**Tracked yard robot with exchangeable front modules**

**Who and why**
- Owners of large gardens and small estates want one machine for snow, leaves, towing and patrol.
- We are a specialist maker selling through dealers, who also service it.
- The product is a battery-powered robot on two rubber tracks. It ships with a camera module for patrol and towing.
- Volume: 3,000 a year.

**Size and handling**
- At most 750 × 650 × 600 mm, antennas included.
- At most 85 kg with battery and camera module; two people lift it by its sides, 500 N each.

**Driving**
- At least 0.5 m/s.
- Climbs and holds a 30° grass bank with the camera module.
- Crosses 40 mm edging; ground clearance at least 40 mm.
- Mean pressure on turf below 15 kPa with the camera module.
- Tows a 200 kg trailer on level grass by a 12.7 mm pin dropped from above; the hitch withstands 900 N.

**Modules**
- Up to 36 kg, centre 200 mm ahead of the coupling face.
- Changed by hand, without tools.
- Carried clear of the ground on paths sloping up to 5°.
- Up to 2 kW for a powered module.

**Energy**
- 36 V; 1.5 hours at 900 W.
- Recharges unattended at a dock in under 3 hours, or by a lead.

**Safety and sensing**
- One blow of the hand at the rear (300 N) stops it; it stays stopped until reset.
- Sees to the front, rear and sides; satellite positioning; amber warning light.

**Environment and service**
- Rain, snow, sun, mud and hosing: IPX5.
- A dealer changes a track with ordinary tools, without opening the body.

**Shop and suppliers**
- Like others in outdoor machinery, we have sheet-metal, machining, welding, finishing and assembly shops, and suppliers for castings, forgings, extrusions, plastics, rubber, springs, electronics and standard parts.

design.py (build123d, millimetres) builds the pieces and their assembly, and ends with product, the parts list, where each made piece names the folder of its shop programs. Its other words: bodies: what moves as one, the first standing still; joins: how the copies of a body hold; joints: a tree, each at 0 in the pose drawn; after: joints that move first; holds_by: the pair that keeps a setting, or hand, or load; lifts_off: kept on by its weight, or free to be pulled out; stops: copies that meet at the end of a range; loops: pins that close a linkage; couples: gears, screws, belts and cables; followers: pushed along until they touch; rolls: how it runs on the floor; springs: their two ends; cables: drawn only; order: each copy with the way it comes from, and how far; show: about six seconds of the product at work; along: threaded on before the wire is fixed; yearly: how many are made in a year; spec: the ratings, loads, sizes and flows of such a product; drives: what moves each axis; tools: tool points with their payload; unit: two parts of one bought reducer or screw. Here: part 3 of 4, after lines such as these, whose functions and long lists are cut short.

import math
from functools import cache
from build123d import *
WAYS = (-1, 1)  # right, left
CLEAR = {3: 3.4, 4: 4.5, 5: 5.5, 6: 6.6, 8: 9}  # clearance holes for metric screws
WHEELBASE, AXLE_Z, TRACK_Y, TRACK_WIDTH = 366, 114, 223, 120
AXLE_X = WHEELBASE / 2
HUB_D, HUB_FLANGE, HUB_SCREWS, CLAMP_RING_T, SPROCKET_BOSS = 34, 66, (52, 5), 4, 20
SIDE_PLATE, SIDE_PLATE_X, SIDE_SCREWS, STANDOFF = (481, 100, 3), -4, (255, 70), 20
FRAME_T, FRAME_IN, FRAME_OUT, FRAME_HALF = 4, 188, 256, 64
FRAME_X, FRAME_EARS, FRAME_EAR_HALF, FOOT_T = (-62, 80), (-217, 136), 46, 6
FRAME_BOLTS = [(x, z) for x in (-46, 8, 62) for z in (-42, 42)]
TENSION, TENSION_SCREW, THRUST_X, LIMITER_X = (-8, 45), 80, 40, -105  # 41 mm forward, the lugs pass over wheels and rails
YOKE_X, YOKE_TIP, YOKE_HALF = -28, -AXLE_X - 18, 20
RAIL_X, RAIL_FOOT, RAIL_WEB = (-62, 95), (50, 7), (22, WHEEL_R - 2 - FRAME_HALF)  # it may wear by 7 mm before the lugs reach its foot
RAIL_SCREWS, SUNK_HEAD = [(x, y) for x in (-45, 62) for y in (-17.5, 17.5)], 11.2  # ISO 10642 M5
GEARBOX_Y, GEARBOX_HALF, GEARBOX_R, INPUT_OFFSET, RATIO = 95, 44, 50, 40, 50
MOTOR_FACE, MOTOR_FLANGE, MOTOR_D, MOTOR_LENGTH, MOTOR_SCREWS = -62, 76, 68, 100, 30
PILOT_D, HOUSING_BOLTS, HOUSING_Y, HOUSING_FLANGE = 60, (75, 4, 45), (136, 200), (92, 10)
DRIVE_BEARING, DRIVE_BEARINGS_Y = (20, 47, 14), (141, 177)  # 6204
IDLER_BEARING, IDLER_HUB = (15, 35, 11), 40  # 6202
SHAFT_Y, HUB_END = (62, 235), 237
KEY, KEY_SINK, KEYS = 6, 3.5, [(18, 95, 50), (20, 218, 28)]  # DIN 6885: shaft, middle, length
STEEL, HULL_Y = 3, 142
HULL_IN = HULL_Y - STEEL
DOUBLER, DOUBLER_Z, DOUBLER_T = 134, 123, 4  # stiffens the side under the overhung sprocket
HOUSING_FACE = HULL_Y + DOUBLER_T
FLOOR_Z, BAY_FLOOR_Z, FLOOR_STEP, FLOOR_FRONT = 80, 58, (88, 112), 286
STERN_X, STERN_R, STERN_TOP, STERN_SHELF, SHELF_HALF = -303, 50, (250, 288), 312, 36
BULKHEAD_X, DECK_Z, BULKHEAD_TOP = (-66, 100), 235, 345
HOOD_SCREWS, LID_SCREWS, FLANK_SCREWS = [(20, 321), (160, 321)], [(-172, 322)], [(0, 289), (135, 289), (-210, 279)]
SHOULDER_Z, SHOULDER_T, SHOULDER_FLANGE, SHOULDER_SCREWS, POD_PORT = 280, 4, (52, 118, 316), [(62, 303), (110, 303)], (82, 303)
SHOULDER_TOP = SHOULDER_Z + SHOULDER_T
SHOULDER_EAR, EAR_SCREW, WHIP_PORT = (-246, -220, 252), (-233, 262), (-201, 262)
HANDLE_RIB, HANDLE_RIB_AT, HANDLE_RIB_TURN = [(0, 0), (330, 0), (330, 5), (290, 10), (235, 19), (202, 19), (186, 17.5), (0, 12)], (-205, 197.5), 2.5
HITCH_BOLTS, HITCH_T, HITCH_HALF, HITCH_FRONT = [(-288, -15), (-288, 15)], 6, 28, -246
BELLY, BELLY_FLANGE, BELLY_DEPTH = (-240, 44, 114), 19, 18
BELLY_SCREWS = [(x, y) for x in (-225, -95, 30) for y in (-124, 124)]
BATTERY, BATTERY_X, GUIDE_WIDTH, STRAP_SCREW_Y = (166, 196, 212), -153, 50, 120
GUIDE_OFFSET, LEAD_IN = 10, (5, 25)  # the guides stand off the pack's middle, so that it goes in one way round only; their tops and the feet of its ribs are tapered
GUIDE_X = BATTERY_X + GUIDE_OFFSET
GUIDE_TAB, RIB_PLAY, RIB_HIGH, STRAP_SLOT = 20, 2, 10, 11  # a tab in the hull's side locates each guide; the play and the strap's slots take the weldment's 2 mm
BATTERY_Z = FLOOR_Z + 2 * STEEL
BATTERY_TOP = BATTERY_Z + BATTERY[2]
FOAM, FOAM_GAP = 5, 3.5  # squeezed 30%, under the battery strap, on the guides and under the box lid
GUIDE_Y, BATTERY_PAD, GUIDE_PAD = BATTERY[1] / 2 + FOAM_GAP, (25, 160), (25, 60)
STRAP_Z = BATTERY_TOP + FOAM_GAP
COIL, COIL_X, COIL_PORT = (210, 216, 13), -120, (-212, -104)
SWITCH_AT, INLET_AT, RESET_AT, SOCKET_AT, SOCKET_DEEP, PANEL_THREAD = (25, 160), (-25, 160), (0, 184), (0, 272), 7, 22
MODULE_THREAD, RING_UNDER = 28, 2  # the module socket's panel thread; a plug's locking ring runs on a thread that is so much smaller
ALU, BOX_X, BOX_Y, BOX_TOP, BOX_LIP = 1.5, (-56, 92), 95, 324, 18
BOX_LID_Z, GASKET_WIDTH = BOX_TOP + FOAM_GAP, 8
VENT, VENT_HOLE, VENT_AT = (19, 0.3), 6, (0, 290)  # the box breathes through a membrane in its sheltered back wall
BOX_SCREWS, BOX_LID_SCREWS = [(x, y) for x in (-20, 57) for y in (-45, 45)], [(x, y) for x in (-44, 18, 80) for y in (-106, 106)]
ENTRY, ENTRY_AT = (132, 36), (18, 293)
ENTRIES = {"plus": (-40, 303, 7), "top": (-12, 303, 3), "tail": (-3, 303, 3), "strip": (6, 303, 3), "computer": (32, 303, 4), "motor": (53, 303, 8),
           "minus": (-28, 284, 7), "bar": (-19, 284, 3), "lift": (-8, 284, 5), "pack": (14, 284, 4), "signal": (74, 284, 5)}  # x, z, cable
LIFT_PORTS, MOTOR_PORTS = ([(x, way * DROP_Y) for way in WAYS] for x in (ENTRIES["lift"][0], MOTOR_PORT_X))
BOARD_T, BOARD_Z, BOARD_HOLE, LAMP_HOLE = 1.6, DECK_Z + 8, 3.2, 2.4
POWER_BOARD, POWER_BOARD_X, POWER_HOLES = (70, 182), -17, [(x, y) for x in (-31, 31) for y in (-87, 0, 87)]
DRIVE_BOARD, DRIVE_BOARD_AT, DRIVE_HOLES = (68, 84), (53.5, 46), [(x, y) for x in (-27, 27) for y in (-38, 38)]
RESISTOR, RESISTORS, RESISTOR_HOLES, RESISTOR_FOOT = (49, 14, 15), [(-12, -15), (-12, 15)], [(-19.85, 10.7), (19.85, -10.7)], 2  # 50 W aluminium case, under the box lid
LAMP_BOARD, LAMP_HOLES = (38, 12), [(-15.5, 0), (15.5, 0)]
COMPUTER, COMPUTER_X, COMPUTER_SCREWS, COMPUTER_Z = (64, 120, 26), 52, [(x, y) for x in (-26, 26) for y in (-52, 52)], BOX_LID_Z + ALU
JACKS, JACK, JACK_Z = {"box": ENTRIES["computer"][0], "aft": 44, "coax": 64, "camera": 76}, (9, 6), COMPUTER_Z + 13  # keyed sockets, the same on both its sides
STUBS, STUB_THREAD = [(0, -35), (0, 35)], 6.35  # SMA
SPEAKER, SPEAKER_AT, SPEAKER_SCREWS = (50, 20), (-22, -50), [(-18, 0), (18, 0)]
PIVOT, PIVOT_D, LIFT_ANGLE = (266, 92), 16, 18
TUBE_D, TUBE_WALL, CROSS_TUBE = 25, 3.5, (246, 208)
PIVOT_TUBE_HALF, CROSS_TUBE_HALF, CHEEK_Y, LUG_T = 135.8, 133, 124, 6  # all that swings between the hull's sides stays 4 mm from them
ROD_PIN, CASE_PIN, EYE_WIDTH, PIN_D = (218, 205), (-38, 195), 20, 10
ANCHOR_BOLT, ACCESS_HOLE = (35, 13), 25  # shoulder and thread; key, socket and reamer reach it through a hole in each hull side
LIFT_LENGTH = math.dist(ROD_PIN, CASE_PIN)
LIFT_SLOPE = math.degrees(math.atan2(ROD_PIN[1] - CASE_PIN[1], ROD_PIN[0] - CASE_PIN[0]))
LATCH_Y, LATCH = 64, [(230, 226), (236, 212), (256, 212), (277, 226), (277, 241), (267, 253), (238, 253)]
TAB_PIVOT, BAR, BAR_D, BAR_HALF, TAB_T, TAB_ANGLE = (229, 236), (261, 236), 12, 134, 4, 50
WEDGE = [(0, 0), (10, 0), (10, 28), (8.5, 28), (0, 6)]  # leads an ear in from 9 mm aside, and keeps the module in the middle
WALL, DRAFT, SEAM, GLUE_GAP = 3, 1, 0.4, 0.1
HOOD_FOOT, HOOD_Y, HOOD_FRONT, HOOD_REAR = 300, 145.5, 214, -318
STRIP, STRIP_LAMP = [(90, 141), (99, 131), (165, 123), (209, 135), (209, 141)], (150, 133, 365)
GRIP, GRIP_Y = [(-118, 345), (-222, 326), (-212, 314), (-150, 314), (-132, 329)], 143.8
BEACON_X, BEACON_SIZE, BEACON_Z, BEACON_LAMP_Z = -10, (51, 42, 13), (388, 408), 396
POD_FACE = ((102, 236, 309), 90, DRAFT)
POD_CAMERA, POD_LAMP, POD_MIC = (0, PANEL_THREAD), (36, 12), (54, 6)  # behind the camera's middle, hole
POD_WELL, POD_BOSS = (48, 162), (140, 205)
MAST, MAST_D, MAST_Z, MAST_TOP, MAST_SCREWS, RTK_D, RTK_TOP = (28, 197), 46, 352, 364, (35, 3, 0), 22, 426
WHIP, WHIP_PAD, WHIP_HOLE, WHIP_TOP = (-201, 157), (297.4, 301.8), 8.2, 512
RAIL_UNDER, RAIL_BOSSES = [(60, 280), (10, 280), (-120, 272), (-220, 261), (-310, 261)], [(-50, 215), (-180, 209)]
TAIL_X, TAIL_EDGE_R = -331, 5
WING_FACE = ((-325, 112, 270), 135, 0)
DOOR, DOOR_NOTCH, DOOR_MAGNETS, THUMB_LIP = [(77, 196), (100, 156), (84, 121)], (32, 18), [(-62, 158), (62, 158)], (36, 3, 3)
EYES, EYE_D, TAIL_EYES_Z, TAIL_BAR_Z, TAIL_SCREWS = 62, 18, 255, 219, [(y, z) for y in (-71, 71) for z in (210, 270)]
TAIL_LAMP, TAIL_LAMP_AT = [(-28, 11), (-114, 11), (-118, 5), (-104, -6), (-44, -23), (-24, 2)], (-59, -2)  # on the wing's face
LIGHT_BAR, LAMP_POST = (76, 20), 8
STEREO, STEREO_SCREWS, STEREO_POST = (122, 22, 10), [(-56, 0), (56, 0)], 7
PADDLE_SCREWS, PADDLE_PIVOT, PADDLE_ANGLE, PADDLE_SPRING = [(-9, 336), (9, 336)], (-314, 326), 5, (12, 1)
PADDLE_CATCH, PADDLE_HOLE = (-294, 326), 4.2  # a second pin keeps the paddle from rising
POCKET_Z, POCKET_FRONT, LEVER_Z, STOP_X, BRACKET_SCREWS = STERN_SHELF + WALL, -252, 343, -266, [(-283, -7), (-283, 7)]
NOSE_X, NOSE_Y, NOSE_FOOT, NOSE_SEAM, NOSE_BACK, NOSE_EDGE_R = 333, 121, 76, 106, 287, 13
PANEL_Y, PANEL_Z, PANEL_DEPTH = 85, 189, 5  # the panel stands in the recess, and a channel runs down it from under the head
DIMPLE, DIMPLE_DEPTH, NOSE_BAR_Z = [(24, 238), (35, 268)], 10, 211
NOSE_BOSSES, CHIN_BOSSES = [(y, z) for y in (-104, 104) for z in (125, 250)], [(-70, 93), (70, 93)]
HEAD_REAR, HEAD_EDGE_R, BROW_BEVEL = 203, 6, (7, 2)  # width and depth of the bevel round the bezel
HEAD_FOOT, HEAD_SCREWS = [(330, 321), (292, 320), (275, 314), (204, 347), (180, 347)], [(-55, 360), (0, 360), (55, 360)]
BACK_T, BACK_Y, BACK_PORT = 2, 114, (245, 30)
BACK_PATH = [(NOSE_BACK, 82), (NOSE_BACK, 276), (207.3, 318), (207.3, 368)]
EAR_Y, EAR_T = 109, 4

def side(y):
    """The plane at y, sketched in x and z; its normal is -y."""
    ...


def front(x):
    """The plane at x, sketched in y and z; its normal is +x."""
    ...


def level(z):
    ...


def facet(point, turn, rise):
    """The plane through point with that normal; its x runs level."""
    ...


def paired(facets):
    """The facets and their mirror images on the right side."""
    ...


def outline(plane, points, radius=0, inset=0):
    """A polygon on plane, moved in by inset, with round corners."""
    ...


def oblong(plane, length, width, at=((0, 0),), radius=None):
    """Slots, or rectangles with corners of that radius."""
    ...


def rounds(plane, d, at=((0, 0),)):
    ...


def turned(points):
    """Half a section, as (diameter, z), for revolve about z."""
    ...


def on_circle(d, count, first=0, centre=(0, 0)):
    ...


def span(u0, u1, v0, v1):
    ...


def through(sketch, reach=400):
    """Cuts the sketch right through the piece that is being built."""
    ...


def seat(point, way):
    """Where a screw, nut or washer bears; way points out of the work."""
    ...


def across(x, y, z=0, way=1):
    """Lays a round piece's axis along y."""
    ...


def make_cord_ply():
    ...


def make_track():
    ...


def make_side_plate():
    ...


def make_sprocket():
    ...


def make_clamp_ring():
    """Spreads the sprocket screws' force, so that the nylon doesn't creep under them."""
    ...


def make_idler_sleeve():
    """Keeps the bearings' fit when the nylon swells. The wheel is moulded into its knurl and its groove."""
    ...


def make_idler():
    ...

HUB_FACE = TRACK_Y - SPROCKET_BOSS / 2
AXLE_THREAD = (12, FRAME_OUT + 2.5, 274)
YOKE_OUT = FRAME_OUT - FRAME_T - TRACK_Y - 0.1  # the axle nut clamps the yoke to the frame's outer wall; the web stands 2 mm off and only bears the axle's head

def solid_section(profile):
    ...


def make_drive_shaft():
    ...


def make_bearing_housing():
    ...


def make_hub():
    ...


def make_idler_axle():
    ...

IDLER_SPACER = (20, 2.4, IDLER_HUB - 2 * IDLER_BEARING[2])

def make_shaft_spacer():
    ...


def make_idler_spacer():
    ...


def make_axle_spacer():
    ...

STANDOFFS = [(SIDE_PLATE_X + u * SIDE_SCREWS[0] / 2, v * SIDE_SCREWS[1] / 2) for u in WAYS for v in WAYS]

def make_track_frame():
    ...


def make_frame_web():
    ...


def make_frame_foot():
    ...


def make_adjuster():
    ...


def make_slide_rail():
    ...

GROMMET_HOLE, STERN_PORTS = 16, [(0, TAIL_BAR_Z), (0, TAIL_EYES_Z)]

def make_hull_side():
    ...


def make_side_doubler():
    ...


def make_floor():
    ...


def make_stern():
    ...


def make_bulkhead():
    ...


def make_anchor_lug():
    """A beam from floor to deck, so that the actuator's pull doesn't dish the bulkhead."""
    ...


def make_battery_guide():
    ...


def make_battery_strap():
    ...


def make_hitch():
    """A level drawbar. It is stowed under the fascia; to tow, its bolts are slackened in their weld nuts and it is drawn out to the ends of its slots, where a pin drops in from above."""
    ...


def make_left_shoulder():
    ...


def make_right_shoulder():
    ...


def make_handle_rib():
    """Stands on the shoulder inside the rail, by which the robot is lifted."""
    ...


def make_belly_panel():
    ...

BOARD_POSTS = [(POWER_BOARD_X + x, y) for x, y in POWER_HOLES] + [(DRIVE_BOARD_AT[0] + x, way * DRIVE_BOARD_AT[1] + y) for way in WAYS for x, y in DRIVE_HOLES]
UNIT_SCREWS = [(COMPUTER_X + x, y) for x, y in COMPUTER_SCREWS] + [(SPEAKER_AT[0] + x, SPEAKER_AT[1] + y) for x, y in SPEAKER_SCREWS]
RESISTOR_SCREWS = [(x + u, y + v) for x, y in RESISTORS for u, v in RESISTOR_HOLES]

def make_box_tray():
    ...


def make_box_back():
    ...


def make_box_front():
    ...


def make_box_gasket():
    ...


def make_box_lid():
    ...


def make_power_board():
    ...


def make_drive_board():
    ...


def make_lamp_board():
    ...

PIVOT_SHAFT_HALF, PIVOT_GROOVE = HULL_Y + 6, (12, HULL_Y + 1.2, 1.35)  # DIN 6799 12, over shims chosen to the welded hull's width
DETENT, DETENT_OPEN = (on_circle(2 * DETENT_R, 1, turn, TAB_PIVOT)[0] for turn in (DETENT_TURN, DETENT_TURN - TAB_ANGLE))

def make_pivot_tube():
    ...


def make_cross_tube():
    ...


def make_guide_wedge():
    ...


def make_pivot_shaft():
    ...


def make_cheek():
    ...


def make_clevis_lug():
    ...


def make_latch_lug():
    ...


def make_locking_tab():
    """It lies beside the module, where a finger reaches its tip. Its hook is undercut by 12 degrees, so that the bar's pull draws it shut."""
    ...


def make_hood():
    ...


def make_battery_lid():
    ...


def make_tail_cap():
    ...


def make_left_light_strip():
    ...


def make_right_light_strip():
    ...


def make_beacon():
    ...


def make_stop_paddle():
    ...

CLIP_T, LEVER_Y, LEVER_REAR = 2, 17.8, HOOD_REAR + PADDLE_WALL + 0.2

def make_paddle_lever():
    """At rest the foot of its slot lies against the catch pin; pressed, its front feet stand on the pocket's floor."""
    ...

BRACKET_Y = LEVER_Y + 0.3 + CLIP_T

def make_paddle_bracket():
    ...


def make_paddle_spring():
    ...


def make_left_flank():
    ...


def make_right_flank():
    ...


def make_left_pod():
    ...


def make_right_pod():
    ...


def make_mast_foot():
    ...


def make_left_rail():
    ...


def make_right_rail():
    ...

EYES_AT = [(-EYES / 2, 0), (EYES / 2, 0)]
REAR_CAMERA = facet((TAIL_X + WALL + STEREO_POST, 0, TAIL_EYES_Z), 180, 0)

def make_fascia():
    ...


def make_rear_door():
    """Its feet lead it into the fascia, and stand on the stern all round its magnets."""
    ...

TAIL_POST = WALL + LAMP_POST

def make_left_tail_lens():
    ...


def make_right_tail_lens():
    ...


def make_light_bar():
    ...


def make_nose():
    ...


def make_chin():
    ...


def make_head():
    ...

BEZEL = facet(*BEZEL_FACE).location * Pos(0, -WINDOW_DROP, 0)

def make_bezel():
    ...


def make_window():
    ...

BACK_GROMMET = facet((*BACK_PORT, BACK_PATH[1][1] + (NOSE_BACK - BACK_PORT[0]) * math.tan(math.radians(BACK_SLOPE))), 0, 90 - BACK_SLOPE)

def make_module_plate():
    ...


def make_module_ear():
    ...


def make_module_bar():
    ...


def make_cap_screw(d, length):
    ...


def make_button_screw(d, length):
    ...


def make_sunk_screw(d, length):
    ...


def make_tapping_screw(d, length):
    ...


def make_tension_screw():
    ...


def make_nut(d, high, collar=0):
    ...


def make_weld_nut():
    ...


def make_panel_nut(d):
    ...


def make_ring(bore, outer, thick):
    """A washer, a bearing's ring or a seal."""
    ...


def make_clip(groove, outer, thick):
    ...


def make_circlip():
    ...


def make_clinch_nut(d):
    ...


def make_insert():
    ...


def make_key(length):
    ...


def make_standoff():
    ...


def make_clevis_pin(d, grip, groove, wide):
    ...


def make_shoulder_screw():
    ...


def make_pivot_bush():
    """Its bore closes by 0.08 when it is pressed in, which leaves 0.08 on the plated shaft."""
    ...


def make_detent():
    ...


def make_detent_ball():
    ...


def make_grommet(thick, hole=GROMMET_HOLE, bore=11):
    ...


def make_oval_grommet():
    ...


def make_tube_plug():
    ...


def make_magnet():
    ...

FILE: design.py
# Bought units of the drives. Gearbox and motor are drawn about the middle of the output axis.

INPUT = [(0, INPUT_OFFSET)]
FLANGE_T = 8
MOTOR_BOLTS = [(u * MOTOR_SCREWS, INPUT_OFFSET + v * MOTOR_SCREWS) for u in WAYS for v in WAYS]
BRAKE_X = MOTOR_FACE - MOTOR_LENGTH
ENCODER_X = BRAKE_X - 30
TERMINAL_TOP = INPUT_OFFSET + 50


def motor_shaft_end():
    """14 mm with a flat."""
    return rounds(front(MOTOR_FACE), 14, INPUT) - outline(front(MOTOR_FACE), span(-8, 8, INPUT_OFFSET + 6, INPUT_OFFSET + 8))


@cache
def make_gearbox_case():
    with BuildPart() as case:
        extrude(rounds(side(0), 2 * GEARBOX_R), GEARBOX_HALF - 5, both=True)
        extrude(rounds(side(0), 87), GEARBOX_HALF, both=True)
        extrude(rounds(front(MOTOR_FACE), 48, INPUT), 102)
        extrude(oblong(side(0), 60, 60, [(-24, 16)], 6), 24, both=True)  # houses the hypoid stage
        extrude(oblong(front(MOTOR_FACE), MOTOR_FLANGE, MOTOR_FLANGE, INPUT, 6), FLANGE_T)
        extrude(rounds(side(0), 57), 13, both=True, mode=Mode.SUBTRACT)
        through(rounds(side(0), 30.2))
        extrude(rounds(front(MOTOR_FACE), 20, INPUT), 6, mode=Mode.SUBTRACT)
        extrude(rounds(front(MOTOR_FACE + 5.9), 24.2, INPUT), 88, mode=Mode.SUBTRACT)
        extrude(rounds(front(MOTOR_FACE), 50, INPUT), 3, mode=Mode.SUBTRACT)
        extrude(rounds(front(MOTOR_FACE), 5, MOTOR_BOLTS), FLANGE_T, mode=Mode.SUBTRACT)
        for way in WAYS:
            extrude(rounds(side(way * GEARBOX_HALF), PILOT_D), way * 3.5, mode=Mode.SUBTRACT)
            extrude(rounds(side(way * GEARBOX_HALF), 6, on_circle(*HOUSING_BOLTS)), way * 15, mode=Mode.SUBTRACT)
    return case.part


@cache
def make_gearbox_cap():
    with BuildPart() as cap:  # closes the free end of the hollow output
        revolve(solid_section([(PILOT_D + 0.2, 0), (PILOT_D + 0.2, 3), (PILOT_D - 1, 3.5)]), Axis.Z)
        extrude(rounds(level(1.5), PILOT_D - 4), 2, mode=Mode.SUBTRACT)
    return cap.part


@cache
def make_gearbox_wheel():
    with BuildPart() as wheel:
        extrude(rounds(side(0), 30), GEARBOX_HALF - 5, both=True)
        extrude(rounds(side(0), 55), 12.8, both=True)
        through(rounds(side(0), KEYS[0][0]))
        through(outline(side(0), span(0, 11.8, -KEY / 2, KEY / 2)))
    return wheel.part


@cache
def make_gearbox_pinion():
    with BuildPart() as pinion:
        extrude(rounds(front(MOTOR_FACE + 6), 24, INPUT), 87.8)
        extrude(motor_shaft_end(), 32, dir=(1, 0, 0), mode=Mode.SUBTRACT)
    return pinion.part


@cache
def make_motor_stator():
    with BuildPart() as stator:
        extrude(rounds(front(MOTOR_FACE), MOTOR_D, INPUT), -MOTOR_LENGTH)
        extrude(oblong(front(MOTOR_FACE), MOTOR_FLANGE, MOTOR_FLANGE, INPUT, 6), -FLANGE_T)
        extrude(rounds(front(MOTOR_FACE), 50, INPUT), 2.5)
        extrude(oblong(level(TERMINAL_TOP), 46, MOTOR_FLANGE, [(-117, 0)], 4), -14)  # terminal box
        extrude(oblong(level(TERMINAL_TOP), 40, 30, [(-117, 0)], 4), -22)
        extrude(rounds(front(MOTOR_FACE - 14), 37, INPUT), 28 - MOTOR_LENGTH, mode=Mode.SUBTRACT)
        through(rounds(front(0), 14.1, INPUT))
        through(rounds(front(0), CLEAR[5], MOTOR_BOLTS))
    return stator.part


@cache
def make_motor_rotor():
    with BuildPart() as rotor:
        extrude(motor_shaft_end(), 30, dir=(1, 0, 0))
        extrude(rounds(front(MOTOR_FACE), 14, INPUT), ENCODER_X - 8 - MOTOR_FACE)
        extrude(rounds(front(MOTOR_FACE - 14.2), 36, INPUT), 28.4 - MOTOR_LENGTH)
        extrude(rounds(front(BRAKE_X - 1), 50, INPUT), -5)  # brake disc
    return rotor.part


@cache
def make_motor_brake():
    with BuildPart() as brake:
        extrude(rounds(front(BRAKE_X), 64, INPUT), ENCODER_X - BRAKE_X)
        extrude(rounds(front(BRAKE_X), 52, INPUT), -6.3, mode=Mode.SUBTRACT)
        through(rounds(front(0), 16, INPUT))
    return brake.part


@cache
def make_motor_encoder():
    with BuildPart() as encoder:
        extrude(rounds(front(ENCODER_X), 52, INPUT), -14)
        extrude(rounds(front(ENCODER_X), 16, INPUT), -9, mode=Mode.SUBTRACT)
    return encoder.part


def actuator_eye(x, length):
    with BuildPart() as eye:
        extrude(rounds(side(0), 22, [(x, 0)]), EYE_WIDTH / 2, both=True)
        extrude(outline(side(0), span(x, x + length, -9, 9)), EYE_WIDTH / 2, both=True)
    return eye.part


@cache
def make_actuator_case():
    with BuildPart() as case:
        add(actuator_eye(0, 18))
        extrude(oblong(front(18), 46, 88, [(0, -20)], 22), 34)
        extrude(rounds(front(52), 32), 153)
        extrude(rounds(front(52), 42, [(0, -40)]), 88)
        extrude(rounds(front(205), 20.1), -135, mode=Mode.SUBTRACT)
        through(rounds(side(0), PIN_D + 0.1))
    return case.part


@cache
def make_actuator_rod():
    with BuildPart() as rod:
        extrude(rounds(front(110), 20), LIFT_LENGTH - 118)
        add(actuator_eye(LIFT_LENGTH, -10))
        through(rounds(side(0), PIN_D + 0.1, [(LIFT_LENGTH, 0)]))
    return rod.part


# Bought electric units

BATTERY_SOCKET = (-65, 50)


@cache
def make_battery():
    long, wide, high = BATTERY
    near, (aside, rise) = GUIDE_WIDTH / 2 + RIB_PLAY, LEAD_IN
    rib = [(near + aside, 10), (near + 6, 10), (near + 6, high - 14), (near, high - 14), (near, 10 + rise)]
    with BuildPart() as pack:
        extrude(oblong(Plane.XY, long, wide, radius=12), high)
        fillet(pack.faces().sort_by(Axis.Z)[0].edges(), 4)
        for way in WAYS:
            extrude(outline(side(0), [(GUIDE_OFFSET + way * x, z) for x, z in rib]), wide / 2 + RIB_HIGH, both=True)
        extrude(oblong(level(high), 76, 104, radius=10), -36, mode=Mode.SUBTRACT)
        extrude(oblong(side(0), 22, 12, [(0, high - 6)], 4), 53, both=True)  # sunk handle, over the pack's middle
        extrude(oblong(level(high), 20, 26, [BATTERY_SOCKET], 4), -10, mode=Mode.SUBTRACT)
    return pack.part


@cache
def make_battery_plug():
    with BuildPart() as plug:
        extrude(oblong(Plane.XY, 20.06, 26.06, radius=4), -10)
        extrude(oblong(Plane.XY, 28, 32, radius=5), 18)
    return plug.part


@cache
def make_foam_pad(size):
    with BuildPart() as pad:
        extrude(oblong(Plane.XY, *size, radius=0), -FOAM)
    return pad.part


@cache
def make_charging_coil():
    with BuildPart() as coil:
        extrude(oblong(Plane.XY, *COIL[:2], radius=15), COIL[2])
    return coil.part


@cache
def make_main_switch():
    with BuildPart() as switch:
        revolve(solid_section([(PANEL_THREAD, -33), (PANEL_THREAD, 0), (34, 0), (34, 4), (28, 8)]), Axis.Z)
        extrude(oblong(level(8), 26, 7), 9)
    return switch.part


@cache
def make_socket(d, length):
    neck = d - RING_UNDER
    with BuildPart() as socket:
        revolve(solid_section([(d, -length), (d, 0), (d + 8, 0), (d + 8, 3), (neck, 3), (neck, 15)]), Axis.Z)
        extrude(rounds(level(15), neck - 5), -11, mode=Mode.SUBTRACT)
    return socket.part


@cache
def make_module_plug():
    neck = MODULE_THREAD - RING_UNDER
    with BuildPart() as plug:
        revolve(turned([(0, 5), (neck - 5.1, 5), (neck - 5.1, 15), (neck, 15), (neck, 5), (neck + 6, 5), (neck + 6, 19), (neck - 1, 21), (neck - 3, 33), (10, 37), (0, 37)]), Axis.Z)
    return plug.part


@cache
def make_cable_entry():
    with BuildPart() as entry:
        extrude(oblong(Plane.XY, *ENTRY, radius=4), ALU, both=True)
        for way in WAYS:
            extrude(oblong(level(way * ALU / 2), ENTRY[0] + 3, ENTRY[1] + 3, radius=5), way * 1.5)
        for x, z, d in ENTRIES.values():
            through(rounds(Plane.XY, d, [(x - ENTRY_AT[0], z - ENTRY_AT[1])]))
    return entry.part


def make_box_vent():
    d, thick = VENT
    with BuildPart() as membrane:
        extrude(rounds(Plane.XY, d), thick)
    return membrane.part


@cache
def make_computer():
    wide, high = COMPUTER[1:]
    with BuildPart() as computer:
        extrude(oblong(Plane.XY, *COMPUTER[:2], radius=4), high)
        extrude(rounds(side(0), JACK[0], [(x - COMPUTER_X, JACK_Z - COMPUTER_Z) for x in JACKS.values()]), wide / 2 + JACK[1], both=True)
        extrude(rounds(level(high), STUB_THREAD, STUBS), 6)
        extrude(rounds(Plane.XY, 3, COMPUTER_SCREWS), 8, mode=Mode.SUBTRACT)
    return computer.part


@cache
def make_stub_antenna():
    with BuildPart() as stub:
        revolve(turned([(0, 6.5), (STUB_THREAD, 6.5), (STUB_THREAD, 0), (10, 0), (10, 10), (8, 31), (6, 32), (0, 32)]), Axis.Z)
    return stub.part


@cache
def make_speaker():
    d, high = SPEAKER
    with BuildPart() as speaker:
        revolve(turned([(0, 0), (d, 0), (d, high), (d - 6, high), (14, high - 5), (0, high - 3)]), Axis.Z)
        extrude(rounds(Plane.XY, 3, SPEAKER_SCREWS), 8, mode=Mode.SUBTRACT)
    return speaker.part


@cache
def make_braking_resistor():
    long, wide, high = RESISTOR
    with BuildPart() as resistor:
        extrude(oblong(Plane.XY, long, wide, radius=0), -high)
        fillet(resistor.edges().filter_by(Axis.X).group_by(Axis.Z)[0], 4)
        extrude(oblong(Plane.XY, 9, wide, [(x, math.copysign(wide / 2, y)) for x, y in RESISTOR_HOLES], 2), -RESISTOR_FOOT)
        through(rounds(Plane.XY, 3.2, RESISTOR_HOLES))
    return resistor.part


@cache
def make_reset_button():
    with BuildPart() as button:
        revolve(solid_section([(12, -22), (12, 0), (16, 0), (16, 2), (10, 2), (10, 4), (8, 5)]), Axis.Z)
    return button.part


@cache
def make_stereo_camera():
    with BuildPart() as camera:
        extrude(oblong(Plane.XY, *STEREO[:2], radius=4), -STEREO[2])
        extrude(rounds(Plane.XY, EYE_D, EYES_AT), 9.5)
        extrude(rounds(level(9.5), 11, EYES_AT), -1, mode=Mode.SUBTRACT)
        through(rounds(Plane.XY, 3.2, STEREO_SCREWS))
    return camera.part


@cache
def make_side_camera():
    with BuildPart() as camera:
        revolve(solid_section([(20, -32), (20, -14), (PANEL_THREAD, -14), (PANEL_THREAD, 0), (41, 0), (41, 1), (39, 2), (20, 2), (17, 0.8), (13, 0.8), (9, 2)]), Axis.Z)
    return camera.part


@cache
def make_pod_lamp():
    with BuildPart() as lamp:
        revolve(solid_section([(12, -16), (12, 0), (14, 0), (14, 0.6), (12, 1.2)]), Axis.Z)
    return lamp.part


@cache
def make_microphone():
    with BuildPart() as capsule:
        revolve(solid_section([(POD_MIC[1] + 0.1, -7), (POD_MIC[1] + 0.1, -0.6)]), Axis.Z)
    return capsule.part


@cache
def make_rtk_antenna():
    high = RTK_TOP - MAST_TOP
    with BuildPart() as antenna:
        revolve(solid_section([(12, -11), (12, 0), (26, 0), (26, 2), (RTK_D, 3), (RTK_D, high - 1), (RTK_D - 2, high)]), Axis.Z)
    return antenna.part


@cache
def make_whip():
    high = WHIP_TOP - WHIP_PAD[1]
    with BuildPart() as whip:
        revolve(solid_section([(8, -11), (8, 0), (17, 0), (17, 5), (15, 12), (14, 42), (11, 47), (8.5, 48), (8, 72), (4.5, 74), (3, 120), (3, high - 12), (4.6, high - 10), (4.6, high - 2), (2.5, high)]), Axis.Z)
    return whip.part


STOP_TOP, STOP_TRAVEL = 337.5, 5


@cache
def make_stop_switch():
    with BuildPart() as switch:
        extrude(oblong(level(STERN_SHELF - STEEL), 20, 20, radius=2), -24)
        extrude(rounds(level(STERN_SHELF - STEEL), 8), STOP_TOP - STERN_SHELF + STEEL)
        extrude(rounds(level(STOP_TOP), 4.1), -15, mode=Mode.SUBTRACT)
    return switch.part


@cache
def make_stop_plunger():
    with BuildPart() as plunger:
        revolve(solid_section([(4, STOP_TOP - 10), (4, LEVER_Z - 1), (1.5, LEVER_Z)]), Axis.Z)
    return plunger.part


# Places. Pairs run right, then left; the right running gear is the left one turned over.

UP, DOWN, FORE, AFT = (0, 0, 1), (0, 0, -1), (1, 0, 0), (-1, 0, 0)
HERE, FLIP = Location(), Rot(180, 0, 0)
GEAR = [Location((0, 0, AXLE_Z), (180, 0, 0)), Location((0, 0, AXLE_Z))]
DRIVE = [gear * across(AXLE_X, 0) for gear in GEAR]
IDLE = [gear * across(-AXLE_X, 0) for gear in GEAR]
GEARBOX = [Pos(AXLE_X, way * GEARBOX_Y, AXLE_Z) for way in WAYS]
ACTUATOR = Location((CASE_PIN[0], 0, CASE_PIN[1]), (0, -LIFT_SLOPE, 0))
POD = [facet(*face).location for face in paired([POD_FACE])[::-1]]
WING = [facet(*face).location for face in paired([WING_FACE])[::-1]]
LIGHT_BARS = [facet((TAIL_X + WALL, 0, TAIL_BAR_Z), 180, 0).location, facet((NOSE_X - PANEL_DEPTH - WALL, 0, NOSE_BAR_Z), 0, 0).location]
LAMPS = [place * Pos(0, 0, -BOARD_T) for place in (
    *[Pos(STRIP_LAMP[0], way * STRIP_LAMP[1], STRIP_LAMP[2]) for way in WAYS], Pos(BEACON_X, 0, BEACON_LAMP_Z),
    *[wing * Pos(way * TAIL_LAMP_AT[0], TAIL_LAMP_AT[1], -TAIL_POST) for way, wing in zip(WAYS, WING)], *[bar * Pos(0, 0, -LAMP_POST) for bar in LIGHT_BARS])]
STEREOS = [REAR_CAMERA.location, BEZEL * Pos(0, 0, -WALL - STEREO_POST)]
STERN_SOCKETS = [seat((STERN_X, *at), AFT) for at in (SWITCH_AT, INLET_AT)]
POWER_PLACE = Pos(POWER_BOARD_X, 0, BOARD_Z)
DRIVE_PLACES = [Location((DRIVE_BOARD_AT[0], way * DRIVE_BOARD_AT[1], BOARD_Z), (0, 0, 90 - 90 * way)) for way in WAYS]
RESET = seat((STERN_X, *RESET_AT), AFT)
MODULE_SOCKET = seat((BOX_X[1], *SOCKET_AT), FORE)
POD_LAMPS, POD_MICS = ([pod * Pos(way * hole[0], 0, 0) for way, pod in zip(WAYS, POD)] for hole in (POD_LAMP, POD_MIC))
MASTS = [Location((MAST[0], way * MAST[1], MAST_Z)) for way in WAYS]
WHIP_AT = (WHIP[0], -WHIP[1])
CLEVIS_Y, TAB_Y = EYE_WIDTH / 2 + 0.5, CHEEK_Y + LUG_T + 0.6
DETENT_Y = TAB_Y - 0.1
LIFT_GRIP, PADDLE_GRIP = 2 * (CLEVIS_Y + LUG_T) + 2, 2 * BRACKET_Y + 0.8  # with room for welding, bending and coats
PIVOT_SHIM, LIFT_SHIM = (16.1, 22, 1), (10.1, 16, 1.5)  # chosen at assembly to leave 0.2 to 0.5 of end float
CRADLE_SHIM = (16.1, 22, 2)  # 0 to 4 thick, chosen at assembly to centre the cradle in the welded hull with 0.2 a side
BELLY_Z = FLOOR_Z - BELLY_DEPTH + WALL


def pair(y, thick):
    """The places of two flat pieces that are drawn from y = 0 to thick, and lie y from the middle."""
    return [Pos(0, -y - thick, 0), Pos(0, y, 0)]


def from_sides(y, at):
    return [across(x, way * y, z, way) for way in WAYS for x, z in at]


def from_above(z, at, way=UP):
    return [seat((x, y, z), way) for x, y in at]


def both(at):
    return [(x, way * y) for way in WAYS for x, y in at]


if __name__ == "__main__":
    inner, outer, wide = DRIVE_BEARING
    drive_rings = [drive * Pos(0, 0, y) for drive in DRIVE for y in DRIVE_BEARINGS_Y]
    idler_rings = [idle * Pos(0, 0, TRACK_Y + y) for idle in IDLE for y in (-IDLER_HUB / 2, IDLER_HUB / 2 - IDLER_BEARING[2])]
    keys = [[drive * Location(Plane((d / 2 - KEY_SINK, 0, middle), x_dir=(0, 0, 1), z_dir=FORE)) for drive in DRIVE] for d, middle, _ in KEYS]
    anchor, lift_pin = (across(x, -CLEVIS_Y - LUG_T - 0.1, z, -1) for x, z in (CASE_PIN, ROD_PIN))
    paddle_pins = [across(x, -PADDLE_GRIP / 2, z, -1) for x, z in (PADDLE_PIVOT, PADDLE_CATCH)]
    strap_screws = both([(GUIDE_X, STRAP_SCREW_Y)])
    rails = [gear * Pos(0, TRACK_Y, 0) * turn * Pos(0, 0, FRAME_HALF) for gear in GEAR for turn in (HERE, FLIP)]
    grommets = [*from_above(DECK_Z - STEEL, LIFT_PORTS), *from_above(FLOOR_Z, [COIL_PORT]), *[seat((STERN_X, *at), FORE) for at in STERN_PORTS]]
    assembly = Compound(children=[
        HERE * make_floor(),  # Floor-1
        HERE * make_stern(),  # Stern-1
        HERE * make_bulkhead(),  # Bulkhead-1
        *[place * make_hull_side() for place in pair(HULL_IN, STEEL)],  # Hull side
        *[place * make_side_doubler() for place in pair(HULL_Y, DOUBLER_T)],  # Side doubler
        *[place * make_anchor_lug() for place in pair(CLEVIS_Y, LUG_T)],  # Anchor lug
        *[Location((GUIDE_X, 0, 0), (0, 0, turn)) * make_battery_guide() for turn in (180, 0)],  # Battery guide
        *[gear * across(x, HULL_IN, z, -1) * make_clinch_nut(6) for gear in GEAR for x, z in FRAME_BOLTS],  # Frame nut
        *[place * FLIP * make_clinch_nut(6) for place in from_sides(HULL_IN, SHOULDER_SCREWS + [EAR_SCREW])],  # Shoulder nut
        *[place * make_clinch_nut(6) for place in from_above(STRAP_Z - STEEL, strap_screws, DOWN)],  # Strap nut
        *[place * make_grommet(STEEL) for place in grommets],  # Grommet
        *[Pos(*at, DECK_Z - STEEL) * make_oval_grommet() for at in MOTOR_PORTS],  # Motor grommet
        HERE * make_hitch(),  # Hitch-1
        *[place * make_ring(8.4, 16, 1.6) for place in from_above(FLOOR_Z - HITCH_T, HITCH_BOLTS, DOWN)],  # Hitch washer
        *[place * make_cap_screw(8, 20) for place in from_above(FLOOR_Z - HITCH_T - 1.6, HITCH_BOLTS, DOWN)],  # Hitch bolt
        *[place * make_weld_nut() for place in from_above(FLOOR_Z + STEEL, HITCH_BOLTS)],  # Hitch nut
        HERE * make_belly_panel(),  # Belly panel-1
        Pos(COIL_X, 0, BELLY_Z) * make_charging_coil(),  # Charging coil-1
        *[place * make_button_screw(4, 6) for place in from_above(FLOOR_Z - WALL, BELLY_SCREWS, DOWN)],  # Belly screw

        *[place * make_gearbox_case() for place in GEARBOX],  # Gearbox case
        *[across(AXLE_X, way * (GEARBOX_Y - GEARBOX_HALF), AXLE_Z, way) * make_gearbox_cap() for way in WAYS],  # Gearbox cap
        *[place * make_gearbox_wheel() for place in GEARBOX],  # Gearbox wheel
        *[place * make_gearbox_pinion() for place in GEARBOX],  # Gearbox pinion
        *[place * make_motor_stator() for place in GEARBOX],  # Motor stator
        *[place * make_motor_rotor() for place in GEARBOX],  # Motor rotor
        *[place * make_motor_brake() for place in GEARBOX],  # Motor brake
        *[place * make_motor_encoder() for place in GEARBOX],  # Motor encoder
        *[place * seat((MOTOR_FACE - FLANGE_T, *at), AFT) * make_cap_screw(5, 16) for place in GEARBOX for at in MOTOR_BOLTS],  # Motor screw
        *[drive * make_bearing_housing() for drive in DRIVE],  # Bearing housing
        *[place * make_ring(inner, 29.1, wide) for place in drive_rings],  # Drive bearing inner ring
        *[place * make_ring(29.2, outer, wide) for place in drive_rings],  # Drive bearing outer ring
        *[drive * Pos(0, 0, DRIVE_BEARINGS_Y[0] + wide) * make_shaft_spacer() for drive in DRIVE],  # Shaft spacer
        *[drive * Pos(0, 0, DRIVE_BEARINGS_Y[0] - 1.75) * make_circlip() for drive in DRIVE],  # Circlip
        *[drive * Pos(0, 0, HOUSING_Y[1] - 7) * make_ring(30, 42.2, 6.5) for drive in DRIVE],  # Shaft seal
        *[drive * make_drive_shaft() for drive in DRIVE],  # Drive shaft
        *[place * make_key(KEYS[0][2]) for place in keys[0]],  # Gearbox key
        *[place * make_key(KEYS[1][2]) for place in keys[1]],  # Hub key
        *[drive * Pos(*at, HOUSING_FACE + HOUSING_FLANGE[1]) * make_cap_screw(6, 30) for drive in DRIVE for at in on_circle(*HOUSING_BOLTS)],  # Housing bolt
        *[drive * make_hub() for drive in DRIVE],  # Hub
        *[drive * Pos(0, 0, TRACK_Y) * make_sprocket() for drive in DRIVE],  # Sprocket
        *[drive * Pos(0, 0, HUB_FACE + SPROCKET_BOSS) * make_clamp_ring() for drive in DRIVE],  # Clamp ring
        *[drive * Pos(*at, HUB_FACE + SPROCKET_BOSS + CLAMP_RING_T) * make_button_screw(6, 30) for drive in DRIVE for at in on_circle(*HUB_SCREWS)],  # Sprocket screw
        *[drive * Pos(0, 0, HUB_END) * make_ring(8.4, 30, 3) for drive in DRIVE],  # End washer
        *[drive * Pos(0, 0, HUB_END + 3) * make_cap_screw(8, 20) for drive in DRIVE],  # End bolt

        *[gear * make_track_frame() for gear in GEAR],  # Track frame
        *[gear * make_frame_web() for gear in GEAR],  # Frame web
        *[gear * make_frame_foot() for gear in GEAR],  # Frame foot
        *[gear * across(x, HULL_Y + FOOT_T, z) * make_cap_screw(6, 14) for gear in GEAR for x, z in FRAME_BOLTS],  # Frame bolt
        *[rail * make_slide_rail() for rail in rails],  # Slide rail
        *[rail * Pos(*at, RAIL_FOOT[1]) * make_sunk_screw(5, 12) for rail in rails for at in RAIL_SCREWS],  # Rail screw
        *[gear * Pos(0, TRACK_Y, 0) * make_adjuster() for gear in GEAR],  # Adjuster
        *[gear * seat((THRUST_X + FRAME_T / 2, TRACK_Y, 0), FORE) * make_tension_screw() for gear in GEAR],  # Tension screw
        *[gear * seat((THRUST_X - FRAME_T / 2 - 0.1 - k, TRACK_Y, 0), AFT) * make_nut(8, 4) for gear in GEAR for k in (0, 4)],  # Thrust nut
        *[gear * seat((YOKE_X + FRAME_T / 2, TRACK_Y, 0), FORE) * make_nut(8, 6.8) for gear in GEAR],  # Adjuster nut

        *[gear * across(LIMITER_X, TRACK_Y + YOKE_OUT - FRAME_T, 0, -1) * make_clinch_nut(6) for gear in GEAR],  # Limiter nut
        *[gear * across(LIMITER_X, FRAME_OUT) * make_ring(6.4, 12, 1.6) for gear in GEAR],  # Limiter washer
        *[gear * across(LIMITER_X, FRAME_OUT + 1.6) * make_cap_screw(6, 14) for gear in GEAR],  # Limiter bolt
        *[idle * Pos(0, 0, TRACK_Y) * make_idler() for idle in IDLE],  # Idler
        *[idle * Pos(0, 0, TRACK_Y) * make_idler_sleeve() for idle in IDLE],  # Idler sleeve
        *[place * make_ring(IDLER_BEARING[0], 21.9, IDLER_BEARING[2]) for place in idler_rings],  # Idler bearing inner ring
        *[place * make_ring(22, *IDLER_BEARING[1:]) for place in idler_rings],  # Idler bearing outer ring
        *[idle * Pos(0, 0, TRACK_Y - IDLER_SPACER[2] / 2) * make_idler_spacer() for idle in IDLE],  # Idler spacer
        *[idle * Pos(0, 0, TRACK_Y) * turn * Pos(0, 0, IDLER_HUB / 2) * make_axle_spacer() for idle in IDLE for turn in (FLIP, HERE)],  # Axle spacer
        *[idle * make_idler_axle() for idle in IDLE],  # Idler axle
        *[idle * Pos(0, 0, FRAME_OUT) * make_ring(13, 24, 2.5) for idle in IDLE],  # Axle washer
        *[idle * Pos(0, 0, AXLE_THREAD[1]) * make_nut(12, 10.8, 3.6) for idle in IDLE],  # Axle nut
        *[gear * Pos(0, TRACK_Y, 0) * make_track() for gear in GEAR],  # Track
        *[gear * Pos(0, TRACK_Y, 0) * make_cord_ply() for gear in GEAR],  # Cord ply
        *[gear * across(x, FRAME_OUT, z) * make_standoff() for gear in GEAR for x, z in STANDOFFS],  # Standoff
        *[gear * across(SIDE_PLATE_X, FRAME_OUT + STANDOFF) * make_side_plate() for gear in GEAR],  # Side plate
        *[gear * across(x, FRAME_OUT + STANDOFF + SIDE_PLATE[2], z) * make_button_screw(5, 10) for gear in GEAR for x, z in STANDOFFS],  # Plate screw

        across(PIVOT[0], -PIVOT_TUBE_HALF, PIVOT[1]) * make_pivot_tube(),  # Pivot tube-1
        across(CROSS_TUBE[0], -CROSS_TUBE_HALF, CROSS_TUBE[1]) * make_cross_tube(),  # Cross tube-1
        *[place * make_cheek() for place in pair(CHEEK_Y, LUG_T)],  # Cheek
        *[place * make_clevis_lug() for place in pair(CLEVIS_Y, LUG_T)],  # Clevis lug
        *[place * make_latch_lug() for place in pair(LATCH_Y, LUG_T)],  # Latch lug
        *[Location((PIVOT[0], way * (CHEEK_Y - WEDGE[1][0]), PIVOT[1] + TUBE_D / 2), (0, 0, 90 - 90 * way)) * make_guide_wedge() for way in WAYS],  # Guide wedge
        *[place * make_pivot_bush() for place in from_sides(PIVOT_TUBE_HALF, [PIVOT])],  # Pivot bush
        *[place * make_tube_plug() for place in from_sides(CROSS_TUBE_HALF, [CROSS_TUBE])],  # Tube plug
        across(PIVOT[0], 0, PIVOT[1]) * make_pivot_shaft(),  # Pivot shaft-1
        *[place * make_ring(*PIVOT_SHIM) for place in from_sides(HULL_Y + 0.1, [PIVOT])],  # Pivot shim
        *[place * make_ring(*CRADLE_SHIM) for place in from_sides(HULL_IN - CRADLE_SHIM[2] - 0.1, [PIVOT])],  # Cradle shim
        *[place * make_clip(12, 23, 1.3) for place in from_sides(PIVOT_GROOVE[1], [PIVOT])],  # Pivot clip
        *[place * make_locking_tab() for place in pair(TAB_Y, TAB_T)],  # Locking tab
        *[place * make_ring(6.4, 12, 0.5) for place in from_sides(CHEEK_Y + LUG_T + 0.05, [TAB_PIVOT])],  # Wave washer
        *[place * make_button_screw(6, 20) for place in from_sides(TAB_Y + TAB_T, [TAB_PIVOT])],  # Tab screw
        *[place * FLIP * make_nut(6, 5.2, 1.8) for place in from_sides(CHEEK_Y, [TAB_PIVOT])],  # Tab nut
        *[place * make_detent() for place in from_sides(DETENT_Y, [DETENT])],  # Tab detent
        *[place * make_detent_ball() for place in from_sides(DETENT_Y, [DETENT])],  # Detent ball
        ACTUATOR * make_actuator_case(),  # Actuator case-1
        ACTUATOR * make_actuator_rod(),  # Actuator rod-1
        anchor * Pos(0, 0, LIFT_SHIM[2]) * make_shoulder_screw(),  # Anchor bolt-1
        anchor * Pos(0, 0, LIFT_SHIM[2] - ANCHOR_BOLT[0]) * FLIP * make_nut(8, 6.8, 2.4),  # Anchor nut-1
        *[place * make_grommet(STEEL, ACCESS_HOLE, 0) for place in from_sides(HULL_IN, [CASE_PIN])],  # Access plug
        lift_pin * make_clevis_pin(PIN_D, LIFT_GRIP, 8, 1.05),  # Lift pin-1
        *[place * make_ring(*LIFT_SHIM) for place in (anchor, lift_pin * Pos(0, 0, 0.1 - LIFT_GRIP))],  # Lift shim
        lift_pin * Pos(0, 0, -LIFT_GRIP - 1) * make_clip(8, 16, 1),  # Lift clip-1

        HERE * make_box_tray(),  # Box tray-1
        Pos(BOX_X[0], 0, 0) * make_box_back(),  # Box back-1
        Pos(BOX_X[1] - ALU, 0, 0) * make_box_front(),  # Box front-1
        seat((BOX_X[0] + ALU, *VENT_AT), FORE) * make_box_vent(),  # Box vent-1
        *[place * make_ring(3, 4.2, 8) for place in from_above(DECK_Z, BOARD_POSTS)],  # Board post
        *[place * make_ring(3, 4.2, ALU + FOAM_GAP) for place in from_above(BOX_TOP - ALU, BOX_LID_SCREWS)],  # Lid post
        *[side(way * (BOX_Y - ALU / 2)).location * Pos(*ENTRY_AT) * make_cable_entry() for way in WAYS],  # Cable entry
        *[place * make_button_screw(4, 6) for place in from_above(DECK_Z + ALU, BOX_SCREWS)],  # Tray screw
        POWER_PLACE * make_power_board(),  # Power board-1
        *[place * make_drive_board() for place in DRIVE_PLACES],  # Drive board
        *[place * make_button_screw(3, 6) for place in from_above(BOARD_Z + BOARD_T, BOARD_POSTS)],  # Board screw
        HERE * make_box_lid(),  # Box lid-1
        Pos(0, 0, BOX_LID_Z - FOAM) * make_box_gasket(),  # Box gasket-1
        Pos(COMPUTER_X, 0, COMPUTER_Z) * make_computer(),  # Computer-1
        *[Pos(COMPUTER_X + x, y, COMPUTER_Z + COMPUTER[2]) * make_stub_antenna() for x, y in STUBS],  # Stub antenna
        Pos(*SPEAKER_AT, COMPUTER_Z) * make_speaker(),  # Speaker-1
        *[place * make_button_screw(3, 6) for place in from_above(BOX_LID_Z, UNIT_SCREWS, DOWN)],  # Computer screw
        *[Pos(*at, BOX_LID_Z) * make_braking_resistor() for at in RESISTORS],  # Braking resistor
        *[place * make_button_screw(3, 6) for place in from_above(BOX_LID_Z - RESISTOR_FOOT, RESISTOR_SCREWS, DOWN)],  # Resistor screw
        *[place * make_clinch_nut(3) for place in from_above(BOX_LID_Z + ALU, RESISTOR_SCREWS)],  # Resistor nut
        *[place * make_button_screw(3, 6) for place in from_above(BOX_LID_Z + ALU, BOX_LID_SCREWS)],  # Box screw
        Pos(BATTERY_X, 0, BATTERY_Z) * make_battery(),  # Battery-1
        Pos(BATTERY_X + BATTERY_SOCKET[0], BATTERY_SOCKET[1], BATTERY_TOP) * make_battery_plug(),  # Battery plug-1
        Pos(GUIDE_X, 0, STRAP_Z) * make_battery_strap(),  # Battery strap-1
        Pos(GUIDE_X, 0, STRAP_Z) * make_foam_pad(BATTERY_PAD),  # Battery pad-1
        *[across(GUIDE_X, way * GUIDE_Y, BATTERY_Z + BATTERY[2] / 2, way) * make_foam_pad(GUIDE_PAD) for way in WAYS],  # Guide pad
        *[place * make_cap_screw(6, 10) for place in from_above(STRAP_Z + STEEL, strap_screws)],  # Strap screw
        STERN_SOCKETS[0] * make_main_switch(),  # Main switch-1
        STERN_SOCKETS[1] * make_socket(PANEL_THREAD, 33),  # Charging socket-1
        RESET * make_reset_button(),  # Reset button-1
        RESET * FLIP * Pos(0, 0, STEEL) * make_nut(12, 6),  # Reset nut-1
        MODULE_SOCKET * make_socket(MODULE_THREAD, SOCKET_DEEP),  # Module socket-1
        MODULE_SOCKET * make_module_plug(),  # Module plug-1
        MODULE_SOCKET * FLIP * Pos(0, 0, ALU) * make_panel_nut(MODULE_THREAD),  # Socket nut-1
        *[place * FLIP * Pos(0, 0, wall) * make_panel_nut(PANEL_THREAD) for place, wall in zip((*POD, *STERN_SOCKETS), (WALL, WALL, STEEL, STEEL))],  # Panel nut

        HERE * make_right_flank(),  # Right flank-1
        HERE * make_left_flank(),  # Left flank-1
        *[place * make_button_screw(4, 8) for place in from_sides(HOOD_Y, FLANK_SCREWS)],  # Flank screw
        HERE * make_right_shoulder(),  # Right shoulder-1
        HERE * make_left_shoulder(),  # Left shoulder-1
        *[Location((HANDLE_RIB_AT[0], way * (HANDLE_RIB_AT[1] + SHOULDER_T / 2), SHOULDER_TOP), (0, 0, way * HANDLE_RIB_TURN)) * make_handle_rib() for way in WAYS],  # Handle rib
        *[place * make_button_screw(6, 12) for place in from_sides(HULL_Y + SHOULDER_T, SHOULDER_SCREWS + [EAR_SCREW])],  # Shoulder screw
        *[place * make_grommet(STEEL + SHOULDER_T) for place in from_sides(HULL_IN, [POD_PORT])],  # Pod grommet
        *[place * make_grommet(HOOD_Y - HULL_IN) for place in from_sides(HULL_IN, [WHIP_PORT])],  # Whip grommet
        HERE * make_hood(),  # Hood-1
        HERE * make_right_light_strip(),  # Right light strip-1
        HERE * make_left_light_strip(),  # Left light strip-1
        HERE * make_beacon(),  # Beacon-1
        *[place * make_lamp_board() for place in LAMPS],  # Lamp board
        *[place * Pos(*at) * FLIP * make_tapping_screw(2.2, 6.5) for place in LAMPS for at in LAMP_HOLES],  # Lamp screw
        *[place * make_cap_screw(4, 6) for place in from_sides(HULL_Y, HOOD_SCREWS)],  # Hood screw
        HERE * make_battery_lid(),  # Battery lid-1
        *[place * make_button_screw(4, 6) for place in from_sides(GRIP_Y, LID_SCREWS)],  # Lid screw
        HERE * make_tail_cap(),  # Tail cap-1
        Pos(STOP_X, 0, 0) * make_stop_switch(),  # Stop switch-1
        Pos(STOP_X, 0, 0) * make_stop_plunger(),  # Stop plunger-1
        Pos(STOP_X, 0, POCKET_Z) * make_nut(8, 4),  # Switch nut-1
        Pos(STOP_X, 0, POCKET_Z + 4) * make_paddle_spring(),  # Paddle spring-1
        HERE * make_paddle_bracket(),  # Paddle bracket-1
        HERE * make_paddle_lever(),  # Paddle lever-1
        *[seat((LEVER_REAR + CLIP_T, *at), FORE) * make_clinch_nut(3) for at in PADDLE_SCREWS],  # Paddle nut
        *[place * make_clevis_pin(4, PADDLE_GRIP, 3.2, 0.65) for place in paddle_pins],  # Paddle pin
        *[place * Pos(0, 0, -PADDLE_GRIP - 0.6) * make_clip(3.2, 7, 0.6) for place in paddle_pins],  # Paddle clip
        *[place * make_button_screw(4, 8) for place in from_above(POCKET_Z + CLIP_T, BRACKET_SCREWS)],  # Bracket screw
        HERE * make_stop_paddle(),  # Stop paddle-1
        *[seat((HOOD_REAR + 0.05, *at), AFT) * make_button_screw(3, 6) for at in PADDLE_SCREWS],  # Paddle screw
        HERE * make_right_rail(),  # Right rail-1
        HERE * make_left_rail(),  # Left rail-1
        Pos(*WHIP_AT, WHIP_PAD[1]) * make_whip(),  # Whip antenna-1
        seat((*WHIP_AT, WHIP_PAD[0]), DOWN) * make_nut(8, 4),  # Whip nut-1
        HERE * make_right_pod(),  # Right pod-1
        HERE * make_left_pod(),  # Left pod-1
        *[place * make_insert() for place in from_above(SHOULDER_TOP, both([*RAIL_BOSSES, POD_BOSS]), DOWN)],  # Shell insert
        *[place * make_button_screw(4, 10) for place in from_above(SHOULDER_Z, both([*RAIL_BOSSES, POD_BOSS]), DOWN)],  # Shell screw
        *[place * make_button_screw(4, 8) for place in from_above(SHOULDER_TOP + WALL, both([POD_WELL]))],  # Pod screw
        *[place * make_side_camera() for place in POD],  # Side camera
        *[place * make_pod_lamp() for place in POD_LAMPS],  # Pod lamp
        *[place * FLIP * Pos(0, 0, WALL) * make_nut(12, 6) for place in POD_LAMPS],  # Lamp nut
        *[place * make_microphone() for place in POD_MICS],  # Microphone
        *[mast * make_mast_foot() for mast in MASTS],  # Mast foot
        *[mast * Pos(0, 0, MAST_TOP - MAST_Z) * make_rtk_antenna() for mast in MASTS],  # RTK antenna
        *[mast * Pos(0, 0, MAST_TOP - MAST_Z - 5) * make_ring(13, 24, 2.5) for mast in MASTS],  # Antenna washer
        *[mast * Pos(0, 0, MAST_TOP - MAST_Z - 5) * FLIP * make_nut(12, 6) for mast in MASTS],  # Antenna nut
        *[mast * Pos(*at, MAST_TOP - MAST_Z) * make_tapping_screw(2.9, 19) for mast in MASTS for at in on_circle(*MAST_SCREWS)],  # Mast screw
        HERE * make_fascia(),  # Fascia-1
        WING[0] * make_right_tail_lens(),  # Right tail lens-1
        WING[1] * make_left_tail_lens(),  # Left tail lens-1
        *[place * make_light_bar() for place in LIGHT_BARS],  # Light bar
        *[place * make_stereo_camera() for place in STEREOS],  # Stereo camera
        *[place * Pos(*at, -STEREO[2]) * FLIP * make_tapping_screw(2.9, 16) for place in STEREOS for at in STEREO_SCREWS],  # Camera screw
        *[seat((STERN_X - WALL, *at), AFT) * make_button_screw(4, 6) for at in TAIL_SCREWS],  # Fascia screw
        HERE * make_rear_door(),  # Rear door-1
        *[seat((STERN_X, *at), AFT) * make_magnet() for at in DOOR_MAGNETS],  # Door magnet

        HERE * make_module_plate(),  # Module plate-1
        *[seat((BACK_PATH[-1][0] + BACK_T / 2, *at), FORE) * make_clinch_nut(4) for at in HEAD_SCREWS],  # Head nut
        *[place * make_module_ear() for place in pair(EAR_Y, EAR_T)],  # Module ear
        across(BAR[0], -BAR_HALF, BAR[1]) * make_module_bar(),  # Module bar-1
        BACK_GROMMET.offset(-BACK_T / 2).location * make_grommet(BACK_T),  # Module grommet-1
        HERE * make_nose(),  # Nose-1
        HERE * make_chin(),  # Chin-1
        *[seat((NOSE_BACK + BACK_T / 2, *at), AFT) * make_insert() for at in NOSE_BOSSES + CHIN_BOSSES],  # Nose insert
        *[seat((NOSE_BACK - BACK_T / 2, *at), AFT) * make_button_screw(4, 8) for at in NOSE_BOSSES + CHIN_BOSSES],  # Nose screw
        HERE * make_head(),  # Head-1
        BEZEL * make_bezel(),  # Bezel-1
        BEZEL * make_window(),  # Window-1
        *[seat((HEAD_REAR + 0.15, *at), AFT) * make_button_screw(4, 8) for at in HEAD_SCREWS],  # Head screw
    ])


# The product

SIDE_NAMES = ("right", "left")
DARK, GREEN, BLACK, WHITE, COAT = "#303134 plastic", "#46532b plastic", "#1b1b1d plastic", "#f6f6f6 plastic", "#2c2d30 paint"
FLAKE = "#2c2d30 zinc flake steel"  # on the black screws and clips; blackening alone would rust outdoors
S235, S355, ALU_SHEET, C45 = "mild steel S235", "structural steel S355", "aluminium 5052-H32", "steel C45"
GEARBOX_NAME = "right-angle hypoid-helical gearbox 50:1, 60 N m (110 peak) at 3200 rpm in, efficiency 0.85, hollow output 18"
MOTOR_NAME = "brushless motor 36 V 400 W 3200 rpm 1.2 N m with spring brake 0.7 N m, Hall encoder and thermistor"
ACTUATOR_NAME = "self-locking linear actuator 36 V 60 W 3000 N, stroke 40, with end switches set to 33 and feedback"
DETENT_NAME = "stainless spring ball plunger M6 x 14, ball 3.5, 25 N"
STOP_NAME = "sealed stop switch 2 NC 48 V 2 A, opens after 2 of 5 mm"


def made(material, finish, *names, **more):
    return {name: {"folder": name.lower().replace(" ", "_"), "material": material, "finish": finish, **more} for name in names}


def bought(what, *names, **more):
    return {name: {"bought": what, **more} for name in names}


def unit(what, name, grams, finish="black plastic", material="ABS", **more):
    return bought(what, name, grams=grams, finish=finish, material=material, **more)


def thread(d, pitch, start, end, male=False):
    """A thread between two points, or between two heights on the piece's axis."""
    start, end = ([0, 0, p] if isinstance(p, (int, float)) else list(p) for p in (start, end))
    return {"male": male, "d": d, "pitch": pitch, "from": start, "to": end}


def some(name, first, last=None):
    return [f"{name}-{k}" for k in range(first, (last or first) + 1)]


def of(k, *names):
    """The copies on side k (0 right, 1 left); a name may come with its count a side."""
    counted = [(name, 1) if isinstance(name, str) else name for name in names]
    return [copy for name, count in counted for copy in some(name, k * count + 1, (k + 1) * count)]


def ones(*names):
    return [f"{name}-1" for name in names]


def put(copies, way=None, travel=None, **more):
    return {"put": [copies] if isinstance(copies, str) else copies, **({"from": list(way), "travel": travel} if way else {}), **more}


def group(name, steps, way, travel, **more):
    return [{"group": name, "steps": steps}, put("@" + name, way, travel, **more)]


def normal(place, sign=1):
    return [round(sign * v, 4) for v in Plane(place).z_dir]


def spot(place, x=0, y=0, z=0):
    return tuple((place * Pos(x, y, z)).position)


def lamp_steps(k):
    """A lamp board goes onto its lens's posts."""
    way = normal(LAMPS[k - 1], -1)
    return [put(f"Lamp board-{k}", way, 15), put(some("Lamp screw", 2 * k - 1, 2 * k), way, 12)]


def camera_steps(k):
    way = normal(STEREOS[k], -1)
    return [put(of(k, "Stereo camera"), way, 30), put(of(k, ("Camera screw", 2)), way, 22)]


def drive_steps(k):
    out, inward = (0, WAYS[k], 0), (0, -WAYS[k], 0)
    rings = [[f"Drive bearing {ring} ring-{2 * k + n}" for ring in ("inner", "outer")] for n in (1, 2)]
    gearmotor = [put(of(k, "Gearbox case", "Gearbox wheel", "Gearbox pinion")), put(of(k, "Gearbox cap"), inward, 10),
                 put(of(k, "Motor stator", "Motor rotor", "Motor brake", "Motor encoder"), AFT, 45), put(of(k, ("Motor screw", 4)), AFT, 22)]
    cartridge = [put(of(k, "Bearing housing")), put(rings[1], inward, 65), put(of(k, "Shaft spacer"), inward, 50), put(rings[0], inward, 25), put(of(k, "Circlip"), inward, 10),
                 put(of(k, "Shaft seal"), out, 12), put(of(k, "Drive shaft"), inward, 110), put(of(k, "Gearbox key"), FORE, 12)]
    return [*group(f"{SIDE_NAMES[k]} gearmotor", gearmotor, FORE, 330), *group(f"{SIDE_NAMES[k]} cartridge", cartridge, out, 90), put(of(k, ("Housing bolt", 4)), out, 30)]
